We build an automatic transaxle for front-wheel-drive cars and need its final-drive differential, complete with ring gear.
It takes the drive from the gearbox's output pinion and shares it between the two front wheels, which must be free to turn at different speeds.

1. Volume: 200,000 a year. Price aim: 65 euros complete, with bearing inner rings and fasteners.
2. Peak torque: 2,000 N m at the ring gear, forward or reverse, in rare hard starts, shared equally by the wheels.
3. Speed: up to 1,500 rpm at the ring gear, also with one wheel standing still.
4. Output pinion (already tooled): normal module 2.5 mm, pressure angle 20 degrees, left-hand helix of 29 degrees, teeth 32 mm wide. The ring gear needs 72 teeth for our ratio.
5. Bearings: two 32008 taper roller bearings, 40 x 68 x 19 mm. The cups stay in the housing. The outer end faces of the inner rings are 146 mm apart. The middle of the output pinion's teeth lies 32.5 mm to one side of the midpoint between them.
6. On that side, outside the bearing, the housing wall stands 60 mm from the same midpoint.
7. Drive shafts: splines to ISO 4156, 25z x 1m x 30P, and a shank that runs in a 28 mm bore. They plug in by hand, are held by a spring ring at the inner end, and are levered out for service.
8. Free play at one drive shaft, with the other shaft and the ring gear held: 1.5 degrees at most, so that the driver feels no knock.
9. Mass: 9.5 kg at most.
10. Lubrication: transmission fluid thrown about in the housing. There is no pressure feed.
11. A workshop must be able to draw off both bearing inner rings with an ordinary two-legged puller.

## Design

**What the torque becomes inside**

1. **Ring gear mesh.** With 72 teeth of module 2.5 at 29 degrees, the pitch radius is 72 × 2.5 / (2 × cos 29°) = 102.9 mm. The peak tooth force is 2,000 N m / 0.1029 m = 19.4 kN. The helix adds 19.4 × tan 29° = 10.8 kN of end thrust, which changes direction in reverse.

2. **Wheel side.** Each wheel gets 1,000 N m. With one wheel standing still, the other parts slide at full speed inside the unit, so every rubbing face needs fluid without a pump.

**Getting four gears into one casting**

3. **Two bevel pinions between two side gears.** This splits the torque equally at any speed difference. Four pinions would halve the tooth load, but the second pair would sit exactly where the gears have to enter. The case would then have to be split.

4. **An undivided case.** A split case gives easy access, but adds a second casting, more turned faces and a joint that must keep the bearing seats in line. The price aim rules it out. The case has two opposed windows, 74 mm wide. The side gears are 72.7 mm across, so they pass with about 0.6 mm a side. A larger gear set would need wider windows and thinner pillars beside them, and those pillars carry the cross shaft.

5. **Ductile iron, sand cast.** One core forms the room and the windows. A forged steel case would be stronger, but its room would have to be cut out. The bell's wall is 54 − 47.5 = 6.5 mm.

**Holding the ring gear**

6. **Bolts and friction.** Welding saves the bolts, but joining carburised steel to cast iron needs a filler and close control. I use eight M12 x 1.25 bolts, class 12.9, on a 147 mm circle. At a least preload of 43 kN each, less the thrust, they hold (8 × 43 − 10.8) kN × 0.12 × 73.5 mm = 2,940 N m. Six bolts would hold 2,180 N m, only 9% above the peak.

7. **A pilot for running true.** The gear's 116 mm bore shrinks onto a pilot 0.07 mm larger. Warming the gear to 110 °C opens the bore by about 0.12 mm, so it slides on.

8. **A thin web inside a deep rim.** The web is 9 mm thick, and the 168 mm flange sits inside the rim. A gear left 36 mm thick down to its bore would add 27 mm × π × (87.5² − 58²) mm² of steel, or 2.9 kg, and break the mass limit. The recess also takes most of the bolt heads. They end 54 mm from the centre; on a web flush with the gear's end they would reach 62 mm and hit the housing.

**Bevel gears and their shaft**

9. **Teeth.** The gears have 14 and 10 teeth, module 4.5 and a 22.5 degree pressure angle. The pinion has the longer addendum and thicker teeth, because ten standard teeth would be undercut. The teeth meet at a mean radius of 28 mm, so each pinion loads the shaft with 2,000 / (2 × 0.028) = 35.7 kN.

10. **Cross shaft, 17.94 mm in 18 mm bores.** Each case bore carries 2,000 / 0.102 = 19.6 kN. If the pinion's load acted at one point, bending would be 19.6 kN × 23 mm / 567 mm³ = 795 MPa. Spread along the pinion's bore it is less: I estimate 670 MPa, still to be tested. A thicker shaft would eat into the pinion, which has only about 2.5 mm of rim under the small end of its roots.

11. **Lock pin.** A 5 x 40 mm spring pin stops the shaft from sliding or turning. It has 0.2 mm of play in the shaft's hole, against 0.06 mm between shaft and case, so the bores take the drive. It stands on a step above a 4 mm hole, through which it can be punched out.

**Taking out the knock**

12. **Graded thrust washers.** Flat washers behind the side gears come in seven grades, from 1.0 to 1.3 mm. One step of 0.05 mm changes the backlash by 2 × 0.05 × tan 22.5° × sin 54.5° = 0.034 mm. With a single thickness, a 0.15 mm error in the stack would move the backlash by 0.10 mm, and at one end none would be left. The pinions bear on cupped washers in spherical seats.

**Fluid without a pump**

13. **Paths to every rubbing face.** At 1,500 rpm with one wheel held, a side gear rubs its washer at about 3.5 m/s and a pinion spins on its shaft at 2,100 rpm. Fluid enters by the windows, the journal bores and a 6 mm cross hole in each neck. A spiral groove leads it along each drive shaft bore, and cast channels carry it past the hub and under the flat washer. Six holes in the washer wet the gear's back. Flats on the cross shaft feed the pinion bores.

**Bearings that come off again**

14. The journals are 40.03 mm, for a 0.03 mm press fit. Behind the lower ring the neck is 48 mm across, which leaves a 4 mm ledge all round. Behind the upper ring, two notches leave 5 mm for the puller's legs.

**Making it at 200,000 a year**

- Case: cast, turned from both ends, drilled and tapped; cross bores and pinion seats machined about the shaft's axis; journals ground. The seats stand proud, so that cutters can overrun them.
- Ring gear, 16MnCr5: forged, turned, rough-hobbed, drilled, chamfered, finish-hobbed, carburised, press quenched; bore and seat ground.
- Side gears and pinions, 16MnCr5: teeth forged to size and coined, never cut, which serves the price aim. The rest is turned, the side gear's spline broached; then both are carburised and ground.
- Cross shaft, 16MnCr5: turned from bar, milled, carburised except at the pinned end, ground.
- Flat washers: stamped from hardened spring steel strip and ground to grade.
- Cupped washers: DC01 sheet, blanked, cupped, pierced and carburised.
- Bought: bearings, flange bolts with a locking patch, spring pin.

**Assembly**

1. Oil the gears. Put a flat washer on each side gear and pass both through a window into their counterbores.
2. Mesh the pinions, with their cupped washers, opposite each other at the windows.
3. Roll the whole set a quarter turn, until the pinions line up with the cross bores.
4. Slide in the cross shaft, check the backlash and change washers if needed.
5. Drive in the lock pin.
6. Press on the bearing inner rings.
7. Warm the ring gear, slide it onto its pilot, and tighten the bolts crosswise.

**Check against the brief**

1. Price: not costed. The undivided case, two pinions and forged teeth serve it, but quotes at 200,000 a year are needed before release.
2. Torque: the bolted joint meets it, at 2,940 N m. The rest isn't shown: the bevel flanks and the case's notches have no sure margin (below). Both must be settled, then tested.
3. Speed: to be tested, for heat at the washers and pinion bores.
4. Output pinion: met. 72 teeth, right-hand helix, 36 mm face over the pinion's 32 mm, with its middle 32.5 mm from the midpoint.
5. Bearings: met. Shoulders 108 mm apart plus two 19 mm rings give 146 mm.
6. Housing wall: met. The bolt heads stop 6 mm short.
7. Drive shafts: met on the spline and bore sizes. Fitting and levering out are to be tested.
8. Free play: inside 1.5 degrees at nominal sizes, not yet shown for production. Two meshes at 0.07 mm, a pinion shift of 0.09 mm from the play on its shaft and in the case, which counts twice, and two splines at 0.049 mm give 0.32/28 + 0.098/12.5 rad = 1.1 degrees; washers one step off add 0.1. The tolerances of splines, bores and teeth have to be added to this before release. The spread in production is to be tested.
9. Mass: estimated at 8.5 kg, to be weighed.
10. Lubrication: paths provided; flow to be tested.
11. Puller: met, with ledges of 4 and 5 mm.

**Open points and trade-offs**

- At peak torque I estimate 2,330 MPa on the bevel flanks at the pitch line and 2,460 MPa lower down, against a static limit of 2,400 to 2,640 MPa. The peak must stay rare. As 2,460 is above the lower limit, this stays open: the design needs larger gears, or a steel grade proven to the upper limit.
- A shock of twice the peak would bend the cross shaft for good. The buyer must say whether such shocks occur; if so, the shaft has to be thicker and the pinions larger.
- The case's notches just reach the iron's yield at 2,000 N m. I estimate 500,000 turns at that torque for the neck fillet, and no limit below about 1,600 N m. Against yield there is no margin: the case needs larger fillets or a stronger iron, its grade named, and I still have to ask the buyer for the number of hard starts.
- The ring gear's flanks are not finished after the quench, so it will run less quietly than a honed gear.

- Rolling in all four gears together needs a trial on the first castings.

design.py (build123d, millimetres) builds the pieces and their assembly, and ends with product, the parts list, where each made piece names the folder of its shop programs. Its other words: bodies: what moves as one, the first standing still; joins: how the copies of a body hold; joints: a tree, each at 0 in the pose drawn; couples: gears, screws, belts and cables; order: each copy with the way it comes from, and how far; show: about six seconds of the product at work; part_of: the larger machine; yearly: how many are made in a year; spec: the ratings, loads, sizes and flows of such a product; turn: leaves its place by turning.

FILE: design.py
"""Open two-pinion transaxle differential with a bolted helical ring gear."""
from functools import cache
from itertools import accumulate
from math import acos, asin, atan, ceil, copysign, cos, degrees, dist, hypot, pi, radians, sin, sqrt, tan

from build123d import *


# Bearing cones, 32008; z from the back face. The cups stay in the transaxle
CONE_BORE, CONE_W = 40, 19
BIG_RIB_R, SMALL_RIB_R = 28, 24
ROLLERS, ROLLER_D, ROLLER_L = 22, 6.6, 13.5
ROLLER_R, ROLLER_Z, ROLLER_START = 27.8, 10, -92  # middle of the first roller
ROLLER_LEAN, ROLLER_TAPER = 12.4, 1.5
CAGE_R, CAGE_T, CAGE_Z = 32.2, 1.1, 0.7  # at the large end
ROLLER_PLAY, POCKET_PLAY, ROLLER_EDGE = 0.02, 0.15, 0.5

# Case; z from the cross shaft's axis, which runs along y
DRAFT, BELL_DRAFT = 2, 3
BELL_R, BELL_TOP, BELL_ROUND = 54, 41, 12
FRAME_Y, FRAME_TOP, FRAME_CORNER, FRAME_BLEND, FRAME_ROUND = 42, 41.5, 30, 6, 3.5
FACE_X, FLARE_Z, FLARE_X, FLARE_R = 36, 3, 54, 30  # window faces, flaring into the flange
BROW_X, BROW_Z = 32.5, 33  # and leaning in at the top
FOOT_BLEND = 3
BOSS_R, BOSS_Y, BOSS_ROUND, BOSS_BLEND = 15.5, 58, 2, 3.5
NECK_R, NECK_DRAFT, NECK_BLEND, SHOULDER_Z = 26.2, 4, 2, 54
NOTCH_Y, NOTCH_SLOPE = 23, 20  # puller notches behind the upper cone
OIL_D, OIL_Z = 6, 48
FLANGE_D, FLANGE_TOP = 168, -18.5
FLANGE_T = 15
PILOT_D, PILOT_L, PILOT_FIT = 116, 8.5, 0.07  # a shrink fit
PILOT_RIM_R, RECESS_R, RECESS_Z, RECESS_FILLET = 47, 38, -38, 3
LOWER_NECK_R, LOWER_NECK_Z = 24, -47  # leaves a ledge for a puller behind the lower cone
JOURNAL_L, JOURNAL_FIT = 18.5, 0.03  # 32008 seat
RELIEF_W, RELIEF_DEPTH = 2, 0.3  # undercuts for grinding
AXLE_BORE = 28
SPIRAL_LEAD, SPIRAL_TURNS, SPIRAL_FLOOR, SPIRAL_DEPTH, SPIRAL_ANGLE = 18, 2, 2, 0.8, 60  # oil groove in each drive shaft bore
CHANNEL_W, CHANNEL_DEPTH, CHANNEL_ROUND = 6, 1.5, 2  # cast oil channels past the side gears' hubs and washers
WINDOW_Y, WINDOW_TOP, WINDOW_SILL, WINDOW_CORNER, SILL_CORNER = 37, 34, -32, 23, 15
SILL_X, RAMP_X, RAMP_R = 40, 61, 20  # the sill ramps up to the flange
ROOM_R, ROOM_FILLET = 47.5, 3  # cored room
SEAT_R, PAD_ANGLE, PAD_FILLET = 46, 22.5, 1.2  # spherical pinion seats
SEAT_Z, SEAT_D = 32.2, 53  # flat side gear seats
HUB_BORE, HUB_BORE_Z = 36, 41
SHAFT_BORE, SHAFT_MOUTH = 18, 20
SPOT_D, SPOT_Y, SPOT_Z, SPOT_FILLET = 15, -53.5, 15, 2.3  # spot face for the lock pin
PIN_Y, PIN_TOP, PUNCH_D = -50.5, 14, 4  # the pin is driven home on the step above the punch hole
BOLTS, BOLT_CIRCLE, BOLT_MOUTH = 8, 147, 12.5
CHAMFER = 1
FLANGE_SEAT = FLANGE_TOP - FLANGE_T
PILOT_END = FLANGE_SEAT - PILOT_L
JOURNAL_END = SHOULDER_Z + JOURNAL_L
SPIRAL_START = HUB_BORE_Z - SPIRAL_FLOOR

# Ring gear; z from the face that bears on the flange
RING_TEETH, RING_MODULE, HELIX, RING_PRESSURE = 72, 2.5, 29, 20
RING_BACKLASH = 0.15  # taken off the teeth
RING_TOP, RING_W = 19, 36
BREAK_DEPTH, BREAK_ACUTE, BREAK_BLUNT = 1.2, 0.9, 0.3  # the tooth ends' chamfer: depth of its cone, widths on the two edges
RIM_R, RIM_MOUTH_R, RIM_SLOPE_H = 87.5, 90.5, 4.4
LAND_R, LAND_H = 94.5, 0.4
MARK_INSET, MARK_W, MARK_DEPTH = 8.5, 0.5, 0.25  # two fine grooves round the tips
WEB_T, WEB_FILLET = 9, 1.5
BOLT_HOLE, BOLT_SINK = 13.5, 15.5  # the countersinks clear the radius under a DIN 6921 head
HEAD_ROOM = 2  # the rim stands further out round the bolt heads
RING_BOTTOM = RING_TOP - RING_W
RING_PITCH_R = RING_TEETH * RING_MODULE / cos(radians(HELIX)) / 2
RING_TIP_R, RING_ROOT_R = RING_PITCH_R + RING_MODULE, RING_PITCH_R - 1.25 * RING_MODULE
RING_TWIST = degrees(tan(radians(HELIX)) / RING_PITCH_R)  # degrees a millimetre

# Thrust washers and cross shaft
FLAT_T, FLAT_OD = 1.15, 52  # the middle one of seven grades, 1.0 to 1.3, that set the backlash
FLAT_HOLES, FLAT_HOLE_D = 6, 3  # carry oil to the gear's back
CUP_T, CUP_OD = 1.21, 35
WASHER_PLAY, END_PLAY, RUN_PLAY = 0.5, 0.03, 0.06
SHAFT_L = 114  # ends just inside the bores, past the lock pin
PIN_HOLE, PIN_MOUTH = 5.2, 6.2  # clear of the pin, so that the shaft's bores take all of the drive
OIL_FLAT_DEPTH, OIL_FLAT_FROM, OIL_FLAT_TO = 0.8, 17, 44

# Straight bevel gears with net-forged teeth; z from the apex of their cones
BEVEL_MODULE, BEVEL_PRESSURE, BACKLASH = 4.5, 22.5, 0.04
SIDE_TEETH, PINION_TEETH = 14, 10
ADDENDUM = {SIDE_TEETH: 0.65, PINION_TEETH: 1.3}  # in modules
DEDENDUM = {SIDE_TEETH: 1.5, PINION_TEETH: 0.9}  # in modules
THICKER = {SIDE_TEETH: -0.2, PINION_TEETH: 0.2}  # in modules
CROWN, TIP_RELIEF = 0.015, 0.02  # off each flank at toe and heel, and at its tip
FORGE_DRAFT, ROOT_FLARE = 5, 8  # the teeth leave a forging die
SIDE_OD, SIDE_FRONT, HUB_END = 72, 17, 40
PINION_OD, PINION_FRONT = 60, 21
LEAD_IN, LEAD_ANGLE = 0.4, 20  # at both ends of the pinion's bore
TOE_LEDGE = 0.5  # between the flat front and the roots
UNDERCUT_R = 0.6  # at the hub's root
SIDE_BORE, SIDE_MOUTH = 24, 28  # bored before broaching
ENTRY_ANGLE, CATCH_ANGLE = 30, 60  # to the axis: the drive shaft's spring ring goes in by hand and is levered out
SPLINE_TEETH, SPLINE_MAJOR, SPLINE_PITCH, SPLINE_MINOR = 25, 26.5, 25, 24.1  # ISO 4156, 25z x 1m x 30P x 6H
SPLINE_PRESSURE, SPLINE_SPACE, SPLINE_FILLET = 30, 1.62, 0.2  # slides on a shaft's 1.571 teeth after the quench
CONE_DISTANCE = BEVEL_MODULE * sqrt(SIDE_TEETH**2 + PINION_TEETH**2) / 2
BACK_R = SEAT_R - CUP_T - END_PLAY
SIDE_BACK = SEAT_Z - FLAT_T - END_PLAY
PINION_BACK = sqrt(BACK_R**2 - (SHAFT_BORE / 2 + LEAD_IN)**2)  # at the mouth of the bore

# Bought fasteners
BOLT_D, BOLT_PITCH, BOLT_L = 12, 1.25, 25  # the tips stand just proud of the flange
BOLT_AF, BOLT_HEAD, BOLT_COLLAR_D, BOLT_COLLAR_T = 16, 11.5, 26.6, 1.8  # DIN 6921
SPRING_PIN_D, SPRING_PIN_L = 5, 40  # ISO 8752
SPRING_PIN_WALL, SPRING_PIN_CHAMFER, SPRING_PIN_SLOT = 1, 1, 0.6
PIN_FLOOR = PIN_TOP - SPRING_PIN_L

CENTRE_Z = SHOULDER_Z + CONE_W
UP = (Align.CENTER, Align.CENTER, Align.MIN)


def slope(angle):
    return tan(radians(angle))


def polar(r, angle):
    return r * cos(angle), r * sin(angle)


def involute(r, pitch_r, pressure):
    """How far an involute has turned between the pitch circle and r, in radians."""
    roll = acos(pitch_r * cos(pressure) / r)
    return tan(roll) - roll - tan(pressure) + pressure


@cache
def case_shell():
    """The case's outside, from the flange's seat up to the neck."""
    root = FLANGE_TOP - FOOT_BLEND

    def above_root(edges):
        return [e for e in edges if e.center().Z > root + 0.1]

    with BuildPart() as shell:
        # Bell
        with BuildSketch(Plane.XZ) as bell:
            waist, crown = polar(BELL_R, radians(BELL_DRAFT)), (sqrt(BELL_R**2 - BELL_TOP**2), BELL_TOP)
            with BuildLine():
                Polyline(crown, (0, BELL_TOP), (0, root), (waist[0] + (waist[1] - root) * slope(BELL_DRAFT), root), waist)
                RadiusArc(crown, waist, BELL_R)
            make_face()
            fillet(bell.vertices().group_by(Axis.Y)[-1].sort_by(Axis.X)[-1], BELL_ROUND)
        revolve(axis=Axis.Z)
        # Window frames
        with BuildSketch(Plane.YZ) as frame:
            foot = FRAME_Y + (FRAME_TOP - root) * slope(DRAFT)
            Polygon((-foot, root), (foot, root), (FRAME_Y, FRAME_TOP), (-FRAME_Y, FRAME_TOP), align=None)
            fillet(frame.vertices().group_by(Axis.Y)[-1], FRAME_CORNER)
        extrude(amount=FLANGE_D / 2, both=True)
        fillet(above_root(shell.edges(Select.NEW)), FRAME_BLEND)
        with BuildSketch(Plane.XZ) as faces:
            toe = FACE_X + (FLARE_X - FACE_X) * (FLARE_Z - root) / (FLARE_Z - FLANGE_TOP)
            side = [(toe, root), (FACE_X, FLARE_Z), (FACE_X - (BROW_Z - FLARE_Z) * slope(DRAFT), BROW_Z), (BROW_X, FRAME_TOP + 1)]
            Polygon(*side, *[(-x, z) for x, z in reversed(side)], align=None)
            fillet(faces.vertices().filter_by_position(Axis.Y, FLARE_Z - 1, BROW_Z + 1), FLARE_R)
        extrude(amount=FLANGE_D / 2, both=True, mode=Mode.INTERSECT)
        fillet(above_root(shell.edges(Select.NEW)), FRAME_ROUND)
        # Cross shaft bosses
        add(shaft_bosses(root))
        fillet(above_root(shell.edges(Select.NEW)), BOSS_BLEND)
        # Flange
        with Locations((0, 0, FLANGE_SEAT)):
            Cylinder(FLANGE_D / 2 - CHAMFER, FLANGE_T, align=UP)
        fillet(shell.edges(Select.NEW), FOOT_BLEND)
        # Neck
        add(neck())
        fillet(shell.edges(Select.NEW), NECK_BLEND)
    return shell.part


def shaft_bosses(root):
    with BuildPart(mode=Mode.PRIVATE) as bosses:
        with BuildSketch(Plane.XZ):
            x, z = polar(BOSS_R, radians(DRAFT))
            foot = x + (z - root) * slope(DRAFT)
            with BuildLine():
                Polyline((-x, z), (-foot, root), (foot, root), (x, z))
                ThreePointArc((x, z), (0, BOSS_R), (-x, z))
            make_face()
        extrude(amount=FLANGE_D / 2, both=True)
        with BuildSketch(Plane.YZ):
            Trapezoid(2 * (BOSS_Y - root * slope(DRAFT)), -2 * root, 90 - DRAFT)
        extrude(amount=2 * BOSS_R, both=True, mode=Mode.INTERSECT)
        fillet([e for e in bosses.edges(Select.NEW) if e.center().Z > root + 0.1], BOSS_ROUND)
    return bosses.part


def neck(stock=0):
    height = SHOULDER_Z - BROW_Z
    with BuildPart(mode=Mode.PRIVATE) as stub:
        with Locations((0, 0, BROW_Z)):
            Cone(NECK_R + height * slope(NECK_DRAFT), NECK_R - stock * slope(NECK_DRAFT), height + stock, align=UP)
        for turn in (0, 180):
            notch = Plane((0, NOTCH_Y, SHOULDER_Z), z_dir=(0, 1, slope(NOTCH_SLOPE)))
            split(bisect_by=Plane(Rot(0, 0, turn) * notch.location), keep=Keep.BOTTOM)
    return stub.part


def case_room(stock=0):
    """The cored room, its oil channels and the windows; stock stands on the four seats."""
    with BuildPart(mode=Mode.PRIVATE) as room:
        Sphere(ROOM_R)
        with Locations(Pos(0, 0, SEAT_Z - stock), Rot(180, 0, 0) * Pos(0, 0, SEAT_Z - stock)):
            Cylinder(SEAT_D / 2, ROOM_R, align=UP, mode=Mode.SUBTRACT)
        fillet(room.edges(Select.NEW).filter_by(lambda e: abs(e.center().Z) > SEAT_Z + 1), ROOM_FILLET)
        with BuildSketch(mode=Mode.PRIVATE) as pads:
            y = ROOM_R + 1
            Polygon((0, 0), (y * slope(PAD_ANGLE), y), (0, y), align=None)
            mirror(about=Plane.XZ)
            Circle(SEAT_R - stock, mode=Mode.SUBTRACT)
        revolve(pads.faces(), Axis.Y, mode=Mode.SUBTRACT)
        fillet(room.edges(Select.NEW).filter_by(lambda e: (e @ 0).length > SEAT_R + 0.1), PAD_FILLET)
        add(windows())
        add(oil_channels())
    return room.part


def oil_channels():
    """Along both counterbores and out across the seats, on the side of each window."""
    with BuildPart(mode=Mode.PRIVATE) as channels:
        for x, z in ((HUB_BORE / 2 + CHANNEL_DEPTH, HUB_BORE_Z - 0.5), (SEAT_D / 2 + CHANNEL_W, SEAT_Z + CHANNEL_DEPTH)):
            Box(2 * x, CHANNEL_W, 2 * z)
        fillet(channels.edges(), CHANNEL_ROUND)
    return channels.part


def windows():
    reach = RAMP_X + FOOT_BLEND
    lip = FLANGE_TOP + FOOT_BLEND * (FLANGE_TOP - WINDOW_SILL) / (RAMP_X - SILL_X)
    with BuildPart(mode=Mode.PRIVATE) as tunnel:
        with BuildSketch(Plane.XZ) as way:
            side = [(SILL_X, WINDOW_SILL), (reach, lip), (reach, WINDOW_TOP)]
            Polygon(*side, *[(-x, z) for x, z in reversed(side)], align=None)
            fillet(way.vertices().group_by(Axis.Y)[0], RAMP_R)
        extrude(amount=WINDOW_Y, both=True)
        rails = [e for e in tunnel.edges() if abs(e.center().Y) > 1 and abs(e.center().X) < reach - 1]
        fillet([e for e in rails if e.center().Z < 0], SILL_CORNER)
        fillet(tunnel.edges().filter_by(Axis.X).group_by(Axis.Z)[-1], WINDOW_CORNER)
        Cylinder(SEAT_D / 2 + 1, 2 * SHOULDER_Z, mode=Mode.SUBTRACT)  # spares the seats
    return tunnel.part


@cache
def case_body():
    """The whole outside of the case, still solid."""
    journal, pilot = (CONE_BORE + JOURNAL_FIT) / 2, (PILOT_D + PILOT_FIT) / 2
    with BuildPart() as case:
        add(case_shell())
        # Flange rim, pilot and lower neck
        with BuildSketch(Plane.XZ) as underside:
            Polygon((0, FLANGE_TOP - CHAMFER), (FLANGE_D / 2 - 2 * CHAMFER, FLANGE_TOP - CHAMFER), (FLANGE_D / 2 - CHAMFER, FLANGE_TOP),
                    (FLANGE_D / 2, FLANGE_TOP - CHAMFER), (FLANGE_D / 2, FLANGE_SEAT + CHAMFER), (FLANGE_D / 2 - CHAMFER, FLANGE_SEAT),
                    (pilot - RELIEF_DEPTH, FLANGE_SEAT), (pilot - RELIEF_DEPTH, FLANGE_SEAT - RELIEF_W / 2), (pilot, FLANGE_SEAT - RELIEF_W),
                    (pilot, PILOT_END + CHAMFER), (pilot - CHAMFER, PILOT_END), (PILOT_RIM_R, PILOT_END),
                    (PILOT_RIM_R - 2, RECESS_Z), (RECESS_R, RECESS_Z), (LOWER_NECK_R + 0.5, LOWER_NECK_Z), (LOWER_NECK_R, -SHOULDER_Z), (0, -SHOULDER_Z), align=None)
            fillet([v for v in underside.vertices() if LOWER_NECK_R + 0.1 < v.X < PILOT_RIM_R - 0.1], RECESS_FILLET)
        revolve(axis=Axis.Z)
        # Journals
        with BuildSketch(Plane.XZ):
            Polygon((0, SHOULDER_Z), (journal - RELIEF_DEPTH, SHOULDER_Z), (journal - RELIEF_DEPTH, SHOULDER_Z + RELIEF_W / 2), (journal, SHOULDER_Z + RELIEF_W),
                    (journal, JOURNAL_END - CHAMFER), (journal - CHAMFER, JOURNAL_END), (0, JOURNAL_END), align=None)
            mirror(about=Plane.XZ)
        revolve(axis=Axis.Z)
    return case.part


def spot_face():
    with BuildPart(mode=Mode.PRIVATE) as spot:
        Cylinder(SPOT_D / 2, SHOULDER_Z, align=UP)
        fillet(spot.edges().sort_by(Axis.Z)[0], SPOT_FILLET)
    return spot.part


def axle_bore():
    """The upper counterbore and drive shaft bore, with the oil hole and a spiral groove from end to end."""
    bore, floor = AXLE_BORE / 2, AXLE_BORE / 2 + SPIRAL_DEPTH
    wide = SPIRAL_FLOOR / 2 + 2 * SPIRAL_DEPTH * slope(SPIRAL_ANGLE / 2)
    with BuildPart(mode=Mode.PRIVATE) as turn:
        with BuildLine():
            Helix(SPIRAL_LEAD, SPIRAL_LEAD, bore, center=(0, 0, SPIRAL_START))
        with BuildSketch(Plane.XZ), Locations((0, SPIRAL_START)):
            Polygon((bore - SPIRAL_DEPTH, -wide), (floor, -SPIRAL_FLOOR / 2), (floor, SPIRAL_FLOOR / 2), (bore - SPIRAL_DEPTH, wide), align=None)
        sweep(is_frenet=True)
    with BuildPart(mode=Mode.PRIVATE) as hole:
        with BuildSketch(Plane.XZ):
            Polygon((0, SEAT_Z / 2), (HUB_BORE / 2, SEAT_Z / 2), (HUB_BORE / 2, HUB_BORE_Z), (bore, HUB_BORE_Z), (bore, JOURNAL_END - CHAMFER),
                    (bore + 2 * CHAMFER, JOURNAL_END + CHAMFER), (bore + 2 * CHAMFER, JOURNAL_END + SPIRAL_LEAD), (0, JOURNAL_END + SPIRAL_LEAD), align=None)
        revolve(axis=Axis.Z)
        for k in range(SPIRAL_TURNS):
            add(turn.part.transformed(offset=(0, 0, k * SPIRAL_LEAD)))
        with Locations((0, 0, OIL_Z)):
            Cylinder(OIL_D / 2, 2 * BELL_R, rotation=(90, 0, 0))
    return hole.part


@cache
def make_case():
    spot, bore = spot_face(), axle_bore()
    with BuildPart() as case:
        add(case_body())
        add(case_room(), mode=Mode.SUBTRACT)
        # Drive shaft bores and side gear counterbores
        add([bore, bore.transformed(rotate=(180, 0, 0))], mode=Mode.SUBTRACT)
        # Cross shaft bores
        with Locations(Plane.XZ.offset(BOSS_Y + CHAMFER), Plane.ZX.offset(BOSS_Y + CHAMFER)):
            CounterSinkHole(SHAFT_BORE / 2, SHAFT_MOUTH / 2 + CHAMFER, BOSS_Y, 90)
        # Lock pin hole
        with Locations((0, SPOT_Y, SPOT_Z)):
            add(spot, mode=Mode.SUBTRACT)
        with Locations((0, PIN_Y, SPOT_Z)):
            CounterBoreHole(PUNCH_D / 2, SPRING_PIN_D / 2, SPOT_Z - PIN_FLOOR, SPOT_Z - PILOT_END)
        # Ring bolt threads, M12 x 1.25
        with Locations(Pos(0, 0, FLANGE_TOP), Pos(0, 0, FLANGE_SEAT) * Rot(180, 0, 0)), PolarLocations(BOLT_CIRCLE / 2, BOLTS):
            CounterSinkHole(BOLT_D / 2, BOLT_MOUTH / 2, FLANGE_T / 2, 90)
    return case.part


def ring_space(r):
    """Half a tooth space of the ring gear at r, in radians."""
    pressure = atan(slope(RING_PRESSURE) / cos(radians(HELIX)))
    return pi / RING_TEETH / 2 + RING_BACKLASH / cos(radians(HELIX)) / 2 / RING_PITCH_R + involute(r, RING_PITCH_R, pressure)


def break_corners():
    """The line of the chamfer's points in the upper end of a tooth space: in along the acute edge, out along the blunt one."""
    radii = (RING_TIP_R + 0.5, RING_ROOT_R + BREAK_DEPTH - BREAK_BLUNT)
    return ([polar(r, (BREAK_DEPTH - BREAK_ACUTE) / r - ring_space(r)) for r in radii]
            + [polar(r, ring_space(r) - (BREAK_DEPTH - BREAK_BLUNT) / r) for r in reversed(radii)])


def ring_gap():
    """One tooth space of the ring gear, twisted along its helix."""
    side = [polar(r, ring_space(r)) for r in (RING_ROOT_R + RING_MODULE / 4, RING_PITCH_R, RING_TIP_R + 0.5)]
    other = [(x, -y) for x, y in side]
    with BuildSketch(mode=Mode.PRIVATE) as space:
        with BuildLine():
            ThreePointArc(*side)
            ThreePointArc(*other)
            ThreePointArc(side[0], (RING_ROOT_R, 0), other[0])
            Line(side[-1], other[-1])
        make_face()
    length = RING_W + 2
    gap = Solid.extrude_linear_with_rotation(space.face(), (0, 0, 0), (0, 0, length), RING_TWIST * length)
    return Pos(0, 0, RING_BOTTOM - 1) * Rot(0, 0, -RING_TWIST) * gap


def ring_break():
    """What the chamfer takes from the upper end of a tooth space."""
    with BuildPart(mode=Mode.PRIVATE) as cut:
        with BuildSketch(Plane.XY.offset(0.1)):
            Polygon(*break_corners(), align=None)
            offset(amount=BREAK_DEPTH + 0.1)
        extrude(amount=BREAK_DEPTH, dir=(0, 0, -1), taper=45)
    return cut.part

@cache
def make_ring_gear():
    bore, land, under = PILOT_D / 2, RING_TOP + LAND_H, RIM_R + HEAD_ROOM
    gap, cut, pitch = ring_gap(), ring_break(), 360 / RING_TEETH
    ends = Pos(0, 0, RING_TOP) * Rot(0, 0, RING_TWIST * RING_W), Pos(0, 0, RING_BOTTOM) * Rot(180, 0, 0)
    with BuildPart() as sector:  # one for each bolt
        with BuildSketch(Plane.XZ.rotated((0, 0, -180 / BOLTS))) as section:
            Polygon((bore, -CHAMFER), (bore, CHAMFER - WEB_T), (bore + CHAMFER, -WEB_T), (under, -WEB_T),
                    (under, RING_BOTTOM + RIM_SLOPE_H), (RIM_MOUTH_R + HEAD_ROOM, RING_BOTTOM), (RING_TIP_R - CHAMFER, RING_BOTTOM), (RING_TIP_R, RING_BOTTOM + CHAMFER),
                    (RING_TIP_R, RING_TOP - CHAMFER), (RING_TIP_R - CHAMFER, RING_TOP), (LAND_R + LAND_H, RING_TOP), (LAND_R, land),
                    (RIM_MOUTH_R, land), (RIM_R, land - RIM_SLOPE_H), (RIM_R, 0), (bore + CHAMFER, 0), align=None)
            fillet([v for v in section.vertices() if v.X > BOLT_CIRCLE / 2 and -WEB_T - 0.1 < v.Y < 0.1], WEB_FILLET)
            with Locations((RING_TIP_R, RING_TOP - MARK_INSET), (RING_TIP_R, RING_BOTTOM + MARK_INSET)):
                Rectangle(2 * MARK_DEPTH, MARK_W, mode=Mode.SUBTRACT)
        revolve(axis=Axis.Z, revolution_arc=360 / BOLTS)
        with Locations((BOLT_CIRCLE / 2, 0)), Locations(Pos(0, 0, 0), Pos(0, 0, -WEB_T) * Rot(180, 0, 0)):
            CounterSinkHole(BOLT_HOLE / 2, BOLT_SINK / 2, WEB_T / 2, 90)
        # The tooth spaces that cross this sector, and the chamfers at their ends
        first = -ceil((180 / BOLTS + RING_TWIST * RING_W) / pitch)
        with Locations(*[Rot(0, 0, k * pitch) for k in range(first, ceil(180 / BOLTS / pitch) + 1)]):
            add([end * cut for end in ends], mode=Mode.SUBTRACT)
            add(gap, mode=Mode.SUBTRACT)
    with BuildPart() as ring:
        add([sector.part.transformed(rotate=(0, 0, 360 * k / BOLTS)) for k in range(BOLTS)])
    return ring.part


def bevel_angles(teeth):
    """Root, pitch and tip cone angles, in radians."""
    pitch = asin(teeth * BEVEL_MODULE / 2 / CONE_DISTANCE)
    return pitch - atan(DEDENDUM[teeth] * BEVEL_MODULE / CONE_DISTANCE), pitch, pitch + atan(ADDENDUM[teeth] * BEVEL_MODULE / CONE_DISTANCE)


def bevel_flank(teeth):
    """Half a tooth space as (cone angle, half width) in radians: the round root, then the spherical involute."""
    root, pitch, tip = bevel_angles(teeth)
    base = asin(sin(pitch) * cos(radians(BEVEL_PRESSURE)))
    start = asin(sin(base) / cos(radians(ROOT_FLARE)))

    def turned(cone):
        roll = acos(cos(cone) / cos(base))
        return roll / sin(base) - atan(tan(roll) / sin(base))

    def half(cone):
        relief = TIP_RELIEF * max(0, (cone - pitch) / (tip - pitch))**3 / CONE_DISTANCE / sin(cone)
        return (pi / 2 - THICKER[teeth] + BACKLASH / 2 / BEVEL_MODULE) / teeth + turned(cone) - turned(pitch) + relief

    lean = radians(ROOT_FLARE) + half(start) * cos(start)
    radius = (half(start) * sin(start) - (start - root) * tan(lean)) / tan(pi / 4 - lean / 2)
    bottom = [(root + radius * (1 - cos(a)), radius * sin(a)) for a in ((pi / 2 - lean) * k / 4 for k in range(5))]
    return [(cone, width / sin(cone)) for cone, width in bottom] + [(cone, half(cone)) for cone in (start + (tip + 0.04 - start) * k / 7 for k in range(8))]


def bevel_gap(teeth, front):
    """One tooth space, tapering to the apex; the crown widens it toward toe and heel."""
    toe, back = bevel_toe(teeth, front), bevel_parting(teeth)
    ray = [polar(tan(cone), half) for cone, half in bevel_flank(teeth)]
    ray = [(x, -y) for x, y in ray[:0:-1]] + ray
    run = [0, *accumulate(map(dist, ray, ray[1:]))]

    def crowned(x, y, z):
        along = (2 * hypot(x, y, z) - toe - BACK_R) / (BACK_R - toe)
        return Vector(x, y + copysign(CROWN * along**2, y) if y else 0)

    with BuildPart(mode=Mode.PRIVATE) as gap:
        for z in (front / 2, (front / 2 + back) / 2, back):
            with BuildSketch(Plane.XY.offset(z)):
                with BuildLine():
                    flanks = Edge.make_spline([crowned(x * z, y * z, z) for x, y in ray], parameters=run)
                    add(flanks)
                    Line(flanks @ 0, flanks @ 1)
                make_face()
        loft()
    return gap.part


def bevel_parting(teeth):
    """The tooth spaces end here, just behind the heel."""
    return round(BACK_R * cos(bevel_angles(teeth)[0]) + 1)


def bevel_toe(teeth, front):
    """Cone distance of the teeth's small end, where their roots leave the flat front."""
    return front / cos(bevel_angles(teeth)[0])


def bevel_cone(teeth, front, od, back):
    """Corners of a bevel gear's half section: dished front, tip cone and drafted rim."""
    root, _, tip = bevel_angles(teeth)
    rim = od / 2 / tan(tip)
    return [(0, front), (front * tan(root) - TOE_LEDGE, front), polar(bevel_toe(teeth, front), pi / 2 - tip),
            (od / 2, rim), (od / 2 + (back - rim) * slope(FORGE_DRAFT), back)]


def spline_section():
    """The hole of the internal spline: involute flanks and a flat root with fillets."""
    side = [polar(d / 2, SPLINE_SPACE / SPLINE_PITCH - involute(d / 2, SPLINE_PITCH / 2, radians(SPLINE_PRESSURE))) for d in (SIDE_BORE, SPLINE_PITCH, SPLINE_MAJOR)]
    other = [(x, -y) for x, y in side]
    with BuildSketch(mode=Mode.PRIVATE) as space:
        with BuildLine():
            ThreePointArc(*side)
            ThreePointArc(*other)
            Line(side[-1], other[-1])
            Polyline(side[0], (SIDE_BORE / 2 - 1, 0), other[0])
        make_face()
        fillet(space.vertices().group_by(Axis.X)[-1], SPLINE_FILLET)
    with BuildSketch(mode=Mode.PRIVATE) as hole:
        Circle(SPLINE_MINOR / 2)
        with PolarLocations(0, SPLINE_TEETH):
            add(space.sketch)
    return hole.sketch


@cache
def make_side_gear():
    hub, gap, spline = (HUB_BORE - RUN_PLAY) / 2, bevel_gap(SIDE_TEETH, SIDE_FRONT), spline_section()
    with BuildPart() as gear:
        with BuildSketch(Plane.XZ) as section:
            Polygon(*bevel_cone(SIDE_TEETH, SIDE_FRONT, SIDE_OD, SIDE_BACK), (0, SIDE_BACK), align=None)
            Circle(BACK_R, mode=Mode.INTERSECT)
            Polygon((0, SIDE_BACK), (hub - RELIEF_DEPTH, SIDE_BACK), (hub - RELIEF_DEPTH, SIDE_BACK + RELIEF_W / 2), (hub, SIDE_BACK + RELIEF_W),
                    (hub, HUB_END - CHAMFER), (hub - CHAMFER, HUB_END), (0, HUB_END), align=None)
            fillet(section.vertices().sort_by_distance((hub - RELIEF_DEPTH, SIDE_BACK))[0], UNDERCUT_R)
        revolve(axis=Axis.Z)
        for mouth, angle in ((Pos(0, 0, HUB_END), ENTRY_ANGLE), (Pos(0, 0, SIDE_FRONT) * Rot(180, 0, 0), CATCH_ANGLE)):
            with Locations(mouth):
                CounterSinkHole(SIDE_BORE / 2, SIDE_MOUTH / 2, HUB_END / 2, 2 * angle)
        extrude(spline, HUB_END, (0, 0, 1), mode=Mode.SUBTRACT)
        with PolarLocations(0, SIDE_TEETH):
            add(gap, mode=Mode.SUBTRACT)
    return gear.part


@cache
def make_pinion():
    gap = bevel_gap(PINION_TEETH, PINION_FRONT)
    with BuildPart() as pinion:
        with BuildSketch(Plane.XZ):
            Polygon(*bevel_cone(PINION_TEETH, PINION_FRONT, PINION_OD, SEAT_R), (0, SEAT_R), align=None)
            Circle(BACK_R, mode=Mode.INTERSECT)
        revolve(axis=Axis.Z)
        with Locations(Pos(0, 0, PINION_BACK), Pos(0, 0, PINION_FRONT) * Rot(180, 0, 0)):
            CounterSinkHole(SHAFT_BORE / 2, SHAFT_BORE / 2 + LEAD_IN, PINION_FRONT, 2 * LEAD_ANGLE)
        with PolarLocations(0, PINION_TEETH):
            add(gap, mode=Mode.SUBTRACT)
    return pinion.part


def make_cross_shaft():
    r = (SHAFT_BORE - RUN_PLAY) / 2
    with BuildPart() as shaft:
        Cylinder(r, SHAFT_L)
        chamfer(shaft.edges().filter_by(GeomType.CIRCLE), CHAMFER / 2)
        with BuildSketch(Plane.YZ):
            with GridLocations(2 * r, OIL_FLAT_FROM + OIL_FLAT_TO, 2, 2):
                Rectangle(2 * OIL_FLAT_DEPTH, OIL_FLAT_TO - OIL_FLAT_FROM)
        extrude(amount=r, both=True, mode=Mode.SUBTRACT)
        with Locations((0, 0, -PIN_Y)), Locations(Plane.XZ.offset(r), Plane.ZX.offset(r)):
            CounterSinkHole(PIN_HOLE / 2, PIN_MOUTH / 2, r, 90)
    return shaft.part


def make_flat_washer():
    with BuildPart() as washer:
        Cylinder(FLAT_OD / 2, FLAT_T, align=UP)
        Hole((HUB_BORE + WASHER_PLAY) / 2)
        with PolarLocations((FLAT_OD + HUB_BORE + WASHER_PLAY) / 4, FLAT_HOLES):
            Hole(FLAT_HOLE_D / 2)
    return washer.part


def make_cupped_washer():
    with BuildPart() as washer:
        with BuildSketch(Plane.XZ):
            Circle(SEAT_R)
            Circle(SEAT_R - CUP_T, mode=Mode.SUBTRACT)
            with Locations(((SHAFT_BORE + WASHER_PLAY) / 2, 0)):
                Rectangle((CUP_OD - SHAFT_BORE - WASHER_PLAY) / 2, SEAT_R, align=Align.MIN, mode=Mode.INTERSECT)
        revolve(axis=Axis.Z)
    return washer.part


def roller_places():
    return [at * Pos(0, 0, ROLLER_Z) * Rot(0, -ROLLER_LEAN, 0) for at in PolarLocations(ROLLER_R, ROLLERS, ROLLER_START)]


def make_bearing_roller(play=0):
    grow = ROLLER_L / 2 * slope(ROLLER_TAPER)
    with BuildPart() as roller:
        Cone(ROLLER_D / 2 + grow + play, ROLLER_D / 2 - grow + play, ROLLER_L + 2 * play)
        fillet(roller.edges().filter_by(GeomType.CIRCLE), ROLLER_EDGE)
    return roller.part


def make_bearing_cone():
    race = ROLLER_D / 2 + ROLLER_PLAY
    grow, reach = ROLLER_L / 2 * slope(ROLLER_TAPER), ROLLER_L / 2 + ROLLER_PLAY
    with BuildPart() as cone:
        with BuildSketch(Plane.XZ) as section:
            Polygon((CONE_BORE / 2, 0), (BIG_RIB_R, 0), (BIG_RIB_R, ROLLER_Z / 2), (SMALL_RIB_R, CONE_W - ROLLER_Z / 2), (SMALL_RIB_R, CONE_W), (CONE_BORE / 2, CONE_W), align=None)
            fillet(section.vertices().group_by(Axis.X)[0], CHAMFER)
            with Locations(Pos(ROLLER_R, ROLLER_Z) * Rot(0, 0, ROLLER_LEAN)):
                Polygon((-race - grow, -reach), (race, -reach), (race, reach), (grow - race, reach), align=None, mode=Mode.SUBTRACT)
        revolve(axis=Axis.Z)
    return cone.part


@cache
def make_bearing_cage():
    places, pocket = roller_places(), make_bearing_roller(POCKET_PLAY)
    top = CAGE_R - (CONE_W - CAGE_Z) * slope(ROLLER_LEAN)
    with BuildPart() as cage:
        with BuildSketch(Plane.XZ) as section:
            Polygon((CAGE_R - CAGE_T, CAGE_Z), (CAGE_R, CAGE_Z), (top, CONE_W), (SMALL_RIB_R + 0.5, CONE_W), (SMALL_RIB_R + 0.5, CONE_W - CAGE_T),
                    (top - CAGE_T * (1 - slope(ROLLER_LEAN)), CONE_W - CAGE_T), align=None)
            fillet(section.vertices().group_by(Axis.Y)[-1].sort_by(Axis.X)[-1], CAGE_T)
        revolve(axis=Axis.Z)
        with Locations(*places):
            add(pocket, mode=Mode.SUBTRACT)
    return cage.part


def make_ring_bolt():
    with BuildPart() as bolt:
        with BuildSketch():
            RegularPolygon(BOLT_AF / 2, 6, major_radius=False)
        extrude(amount=BOLT_HEAD)
        with BuildSketch(Plane.XZ):
            Polygon((0, -BOLT_L), (BOLT_D / 2 - CHAMFER, -BOLT_L), (BOLT_D / 2, CHAMFER - BOLT_L), (BOLT_D / 2, 0), (BOLT_COLLAR_D / 2, 0),
                    (BOLT_COLLAR_D / 2, BOLT_COLLAR_T), (BOLT_AF / 2 - 1, 2.2 * BOLT_COLLAR_T), (0, 2.2 * BOLT_COLLAR_T), align=None)
        revolve(axis=Axis.Z)
    return bolt.part


def make_lock_pin():
    with BuildPart() as pin:
        with Locations((0, 0, -SPRING_PIN_L / 2)):
            Cylinder(SPRING_PIN_D / 2, SPRING_PIN_L)
            chamfer(pin.edges().filter_by(GeomType.CIRCLE), SPRING_PIN_CHAMFER, 0.5 * SPRING_PIN_WALL)
            Cylinder(SPRING_PIN_D / 2 - SPRING_PIN_WALL, SPRING_PIN_L, mode=Mode.SUBTRACT)
        with Locations((0, -SPRING_PIN_D / 2, -SPRING_PIN_L / 2)):
            Box(SPRING_PIN_SLOT, SPRING_PIN_D, SPRING_PIN_L, mode=Mode.SUBTRACT)
    return pin.part


if __name__ == "__main__":
    centre = Pos(0, 0, CENTRE_Z)
    ends = [centre * Rot(180, 0, 0), centre]  # lower, upper
    sides = [centre * Rot(90, 0, 0), centre * Rot(-90, 0, 0)]  # front, rear
    shoulders = [end * Pos(0, 0, SHOULDER_Z) for end in ends]
    flat, cupped, bolt, cone, roller = make_flat_washer(), make_cupped_washer(), make_ring_bolt(), make_bearing_cone(), make_bearing_roller()
    assembly = Compound(children=[
        centre * make_case(),  # Case-1
        centre * Pos(0, 0, FLANGE_SEAT) * make_ring_gear(),  # Ring gear-1
        *[centre * Pos(0, 0, FLANGE_SEAT - WEB_T) * at * Rot(180, 0, 0) * bolt for at in PolarLocations(BOLT_CIRCLE / 2, BOLTS)],  # Ring bolt
        *[end * Rot(0, 0, 90) * make_side_gear() for end in ends],  # Side gear
        *[end * Pos(0, 0, SEAT_Z - FLAT_T) * flat for end in ends],  # Flat washer
        *[side * make_pinion() for side in sides],  # Pinion
        *[side * cupped for side in sides],  # Cupped washer
        sides[0] * make_cross_shaft(),  # Cross shaft-1
        centre * Pos(0, PIN_Y, PIN_TOP) * make_lock_pin(),  # Lock pin-1
        *[shoulder * cone for shoulder in shoulders],  # Bearing cone
        *[shoulder * make_bearing_cage() for shoulder in shoulders],  # Bearing cage
        *[shoulder * at * roller for shoulder in shoulders for at in roller_places()],  # Bearing roller
    ])

BEARING = "taper roller bearing 32008 cone assembly, 40 x 68 x 19"
GEAR_STEEL = "case-hardening steel 16MnCr5"
CENTRE = [0, 0, CENTRE_Z]
PEAK_TORQUE = 2000  # N m at the ring gear, shared by two wheels
BEVEL_RATIO = SIDE_TEETH / PINION_TEETH
RING_BOLTS = [f"Ring bolt-{k + 1}" for k in range(BOLTS)]
LOWER_CAGE, UPPER_CAGE = ([f"Bearing cage-{n + 1}", *[f"Bearing roller-{n * ROLLERS + k + 1}" for k in range(ROLLERS)]] for n in (0, 1))

product = {
    "name": "Transaxle differential with helical ring gear",
    "yearly": 200000,
    "part_of": "automatic transaxle",
    "pieces": {
        "Case": {"folder": "case", "material": "ductile iron", "finish": "cast iron",
                 "threads": [{"male": False, "d": BOLT_D, "pitch": BOLT_PITCH, "from": [*polar(BOLT_CIRCLE / 2, 2 * pi * k / BOLTS), FLANGE_SEAT],
                              "to": [*polar(BOLT_CIRCLE / 2, 2 * pi * k / BOLTS), FLANGE_TOP]} for k in range(BOLTS)]},
        "Ring gear": {"folder": "ring_gear", "material": GEAR_STEEL, "finish": "dark grey steel"},
        "Side gear": {"folder": "side_gear", "material": GEAR_STEEL, "finish": "dark grey steel"},
        "Pinion": {"folder": "pinion", "material": GEAR_STEEL, "finish": "dark grey steel"},
        "Cross shaft": {"folder": "cross_shaft", "material": GEAR_STEEL, "finish": "blackened steel"},
        "Flat washer": {"folder": "flat_washer", "material": "spring steel", "finish": "ground steel"},
        "Cupped washer": {"folder": "cupped_washer", "material": "steel DC01", "finish": "dark grey steel"},
        "Ring bolt": {"bought": "hex flange bolt M12 x 1.25 x 25, class 12.9, DIN 6921, with thread-locking patch", "material": "steel, class 12.9", "finish": "dark grey steel", "grams": 49,
                      "threads": [{"male": True, "d": BOLT_D, "pitch": BOLT_PITCH, "from": [0, 0, -3.5], "to": [0, 0, -BOLT_L]}]},
        "Lock pin": {"bought": "slotted spring pin ISO 8752 5 x 40, heavy duty, 17.54 kN", "material": "spring steel", "finish": "oiled spring steel", "grams": 3.7},
        "Bearing cone": {"bought": BEARING, "material": "bearing steel 100Cr6", "finish": "ground steel", "grams": 86},
        "Bearing roller": {"bought": BEARING, "material": "bearing steel 100Cr6", "finish": "polished steel", "grams": 3.6},
        "Bearing cage": {"bought": BEARING, "material": "steel DC01", "finish": "dark grey steel", "grams": 16},
    },
    "bodies": {
        "lower cage": LOWER_CAGE,
        "case": ["Case-1", "Ring gear-1", *RING_BOLTS, "Cross shaft-1", "Lock pin-1", "Flat washer-1", "Flat washer-2", "Cupped washer-1", "Cupped washer-2",
                 "Bearing cone-1", "Bearing cone-2", *UPPER_CAGE],
        "lower side gear": ["Side gear-1"], "upper side gear": ["Side gear-2"], "front pinion": ["Pinion-1"], "rear pinion": ["Pinion-2"],
    },
    # The ring is shrunk on at 110 C and clamped dry; at the least preload, 43 kN a bolt, and a friction of 0.12 it holds 1.5 times the peak torque
    "joins": [["Ring gear-1", "Case-1", "press"], ["Bearing cone-1", "Case-1", "press"], ["Bearing cone-2", "Case-1", "press"],
              ["Lock pin-1", "Case-1", "press"]],
    "joints": [
        {"name": "drive", "type": "hinge", "on": "lower cage", "moves": "case", "at": CENTRE, "axis": [0, 0, 1]},
        {"name": "upper wheel", "type": "hinge", "on": "case", "moves": "upper side gear", "at": CENTRE, "axis": [0, 0, 1]},
        {"name": "lower wheel", "type": "hinge", "on": "case", "moves": "lower side gear", "at": CENTRE, "axis": [0, 0, 1]},
        {"name": "front spin", "type": "hinge", "on": "case", "moves": "front pinion", "at": CENTRE, "axis": [0, -1, 0]},
        {"name": "rear spin", "type": "hinge", "on": "case", "moves": "rear pinion", "at": CENTRE, "axis": [0, 1, 0]},
    ],
    "couples": [
        {"follows": "front spin", "drive": "upper wheel", "ratio": -BEVEL_RATIO, "between": ["Pinion-1", "Side gear-2"]},
        {"follows": "rear spin", "drive": "upper wheel", "ratio": -BEVEL_RATIO, "between": ["Pinion-2", "Side gear-2"]},
        {"follows": "lower wheel", "drive": "front spin", "ratio": 1 / BEVEL_RATIO, "between": ["Side gear-1", "Pinion-1"]},
    ],
    "order": [
        {"put": ["Case-1"]},
        {"group": "lower side", "steps": [{"put": ["Side gear-1"]}, {"put": ["Flat washer-1"], "from": [0, 0, -1], "travel": 15}]},
        {"put": ["@lower side"], "path": [[0, 0, 24], [130, 0, 0]]},
        {"group": "upper side", "steps": [{"put": ["Side gear-2"]}, {"put": ["Flat washer-2"], "from": [0, 0, 1], "travel": 15}]},
        {"put": ["@upper side"], "path": [[0, 0, -14], [130, 0, 0]]},
        {"group": "front", "steps": [{"put": ["Pinion-1"]}, {"put": ["Cupped washer-1"], "from": [0, -1, 0], "travel": 15}]},
        {"put": ["@front"], "turn": {"at": CENTRE, "axis": [0, 0, 1], "angle": 90}, "path": [[15, 0, 4.5], [10, 0, 9.5], [90, 0, 0]]},
        {"group": "rear", "steps": [{"put": ["Pinion-2"]}, {"put": ["Cupped washer-2"], "from": [0, 1, 0], "travel": 15}]},
        {"put": ["@rear"], "turn": {"at": CENTRE, "axis": [0, 0, 1], "angle": 90}, "path": [[-15, 0, 4.5], [-10, 0, 9.5], [-90, 0, 0]]},
        {"put": ["Cross shaft-1"], "from": [0, -1, 0], "travel": 145},
        {"put": ["Lock pin-1"], "from": [0, 0, 1], "travel": 90},
        {"put": ["Bearing cone-1", *LOWER_CAGE], "from": [0, 0, -1], "travel": 30},
        {"put": ["Bearing cone-2", *UPPER_CAGE], "from": [0, 0, 1], "travel": 30},
        {"put": ["Ring gear-1"], "from": [0, 0, -1], "travel": 65},
        {"put": RING_BOLTS, "from": [0, 0, -1], "travel": 60},
    ],
    "show": [{"move": {"drive": 180}, "seconds": 2, "steady": True},
             {"move": {"drive": 450, "upper wheel": 270}, "seconds": 3, "steady": True},
             {"move": {"upper wheel": 0}, "seconds": 2, "steady": True}],
    "spec": {"size": [2 * RING_TIP_R, 2 * RING_TIP_R, 2 * CENTRE_Z],
             "loads": [{"joint": "drive", "newton_metres": PEAK_TORQUE}, {"joint": "upper wheel", "newton_metres": PEAK_TORQUE / 2}]},
}
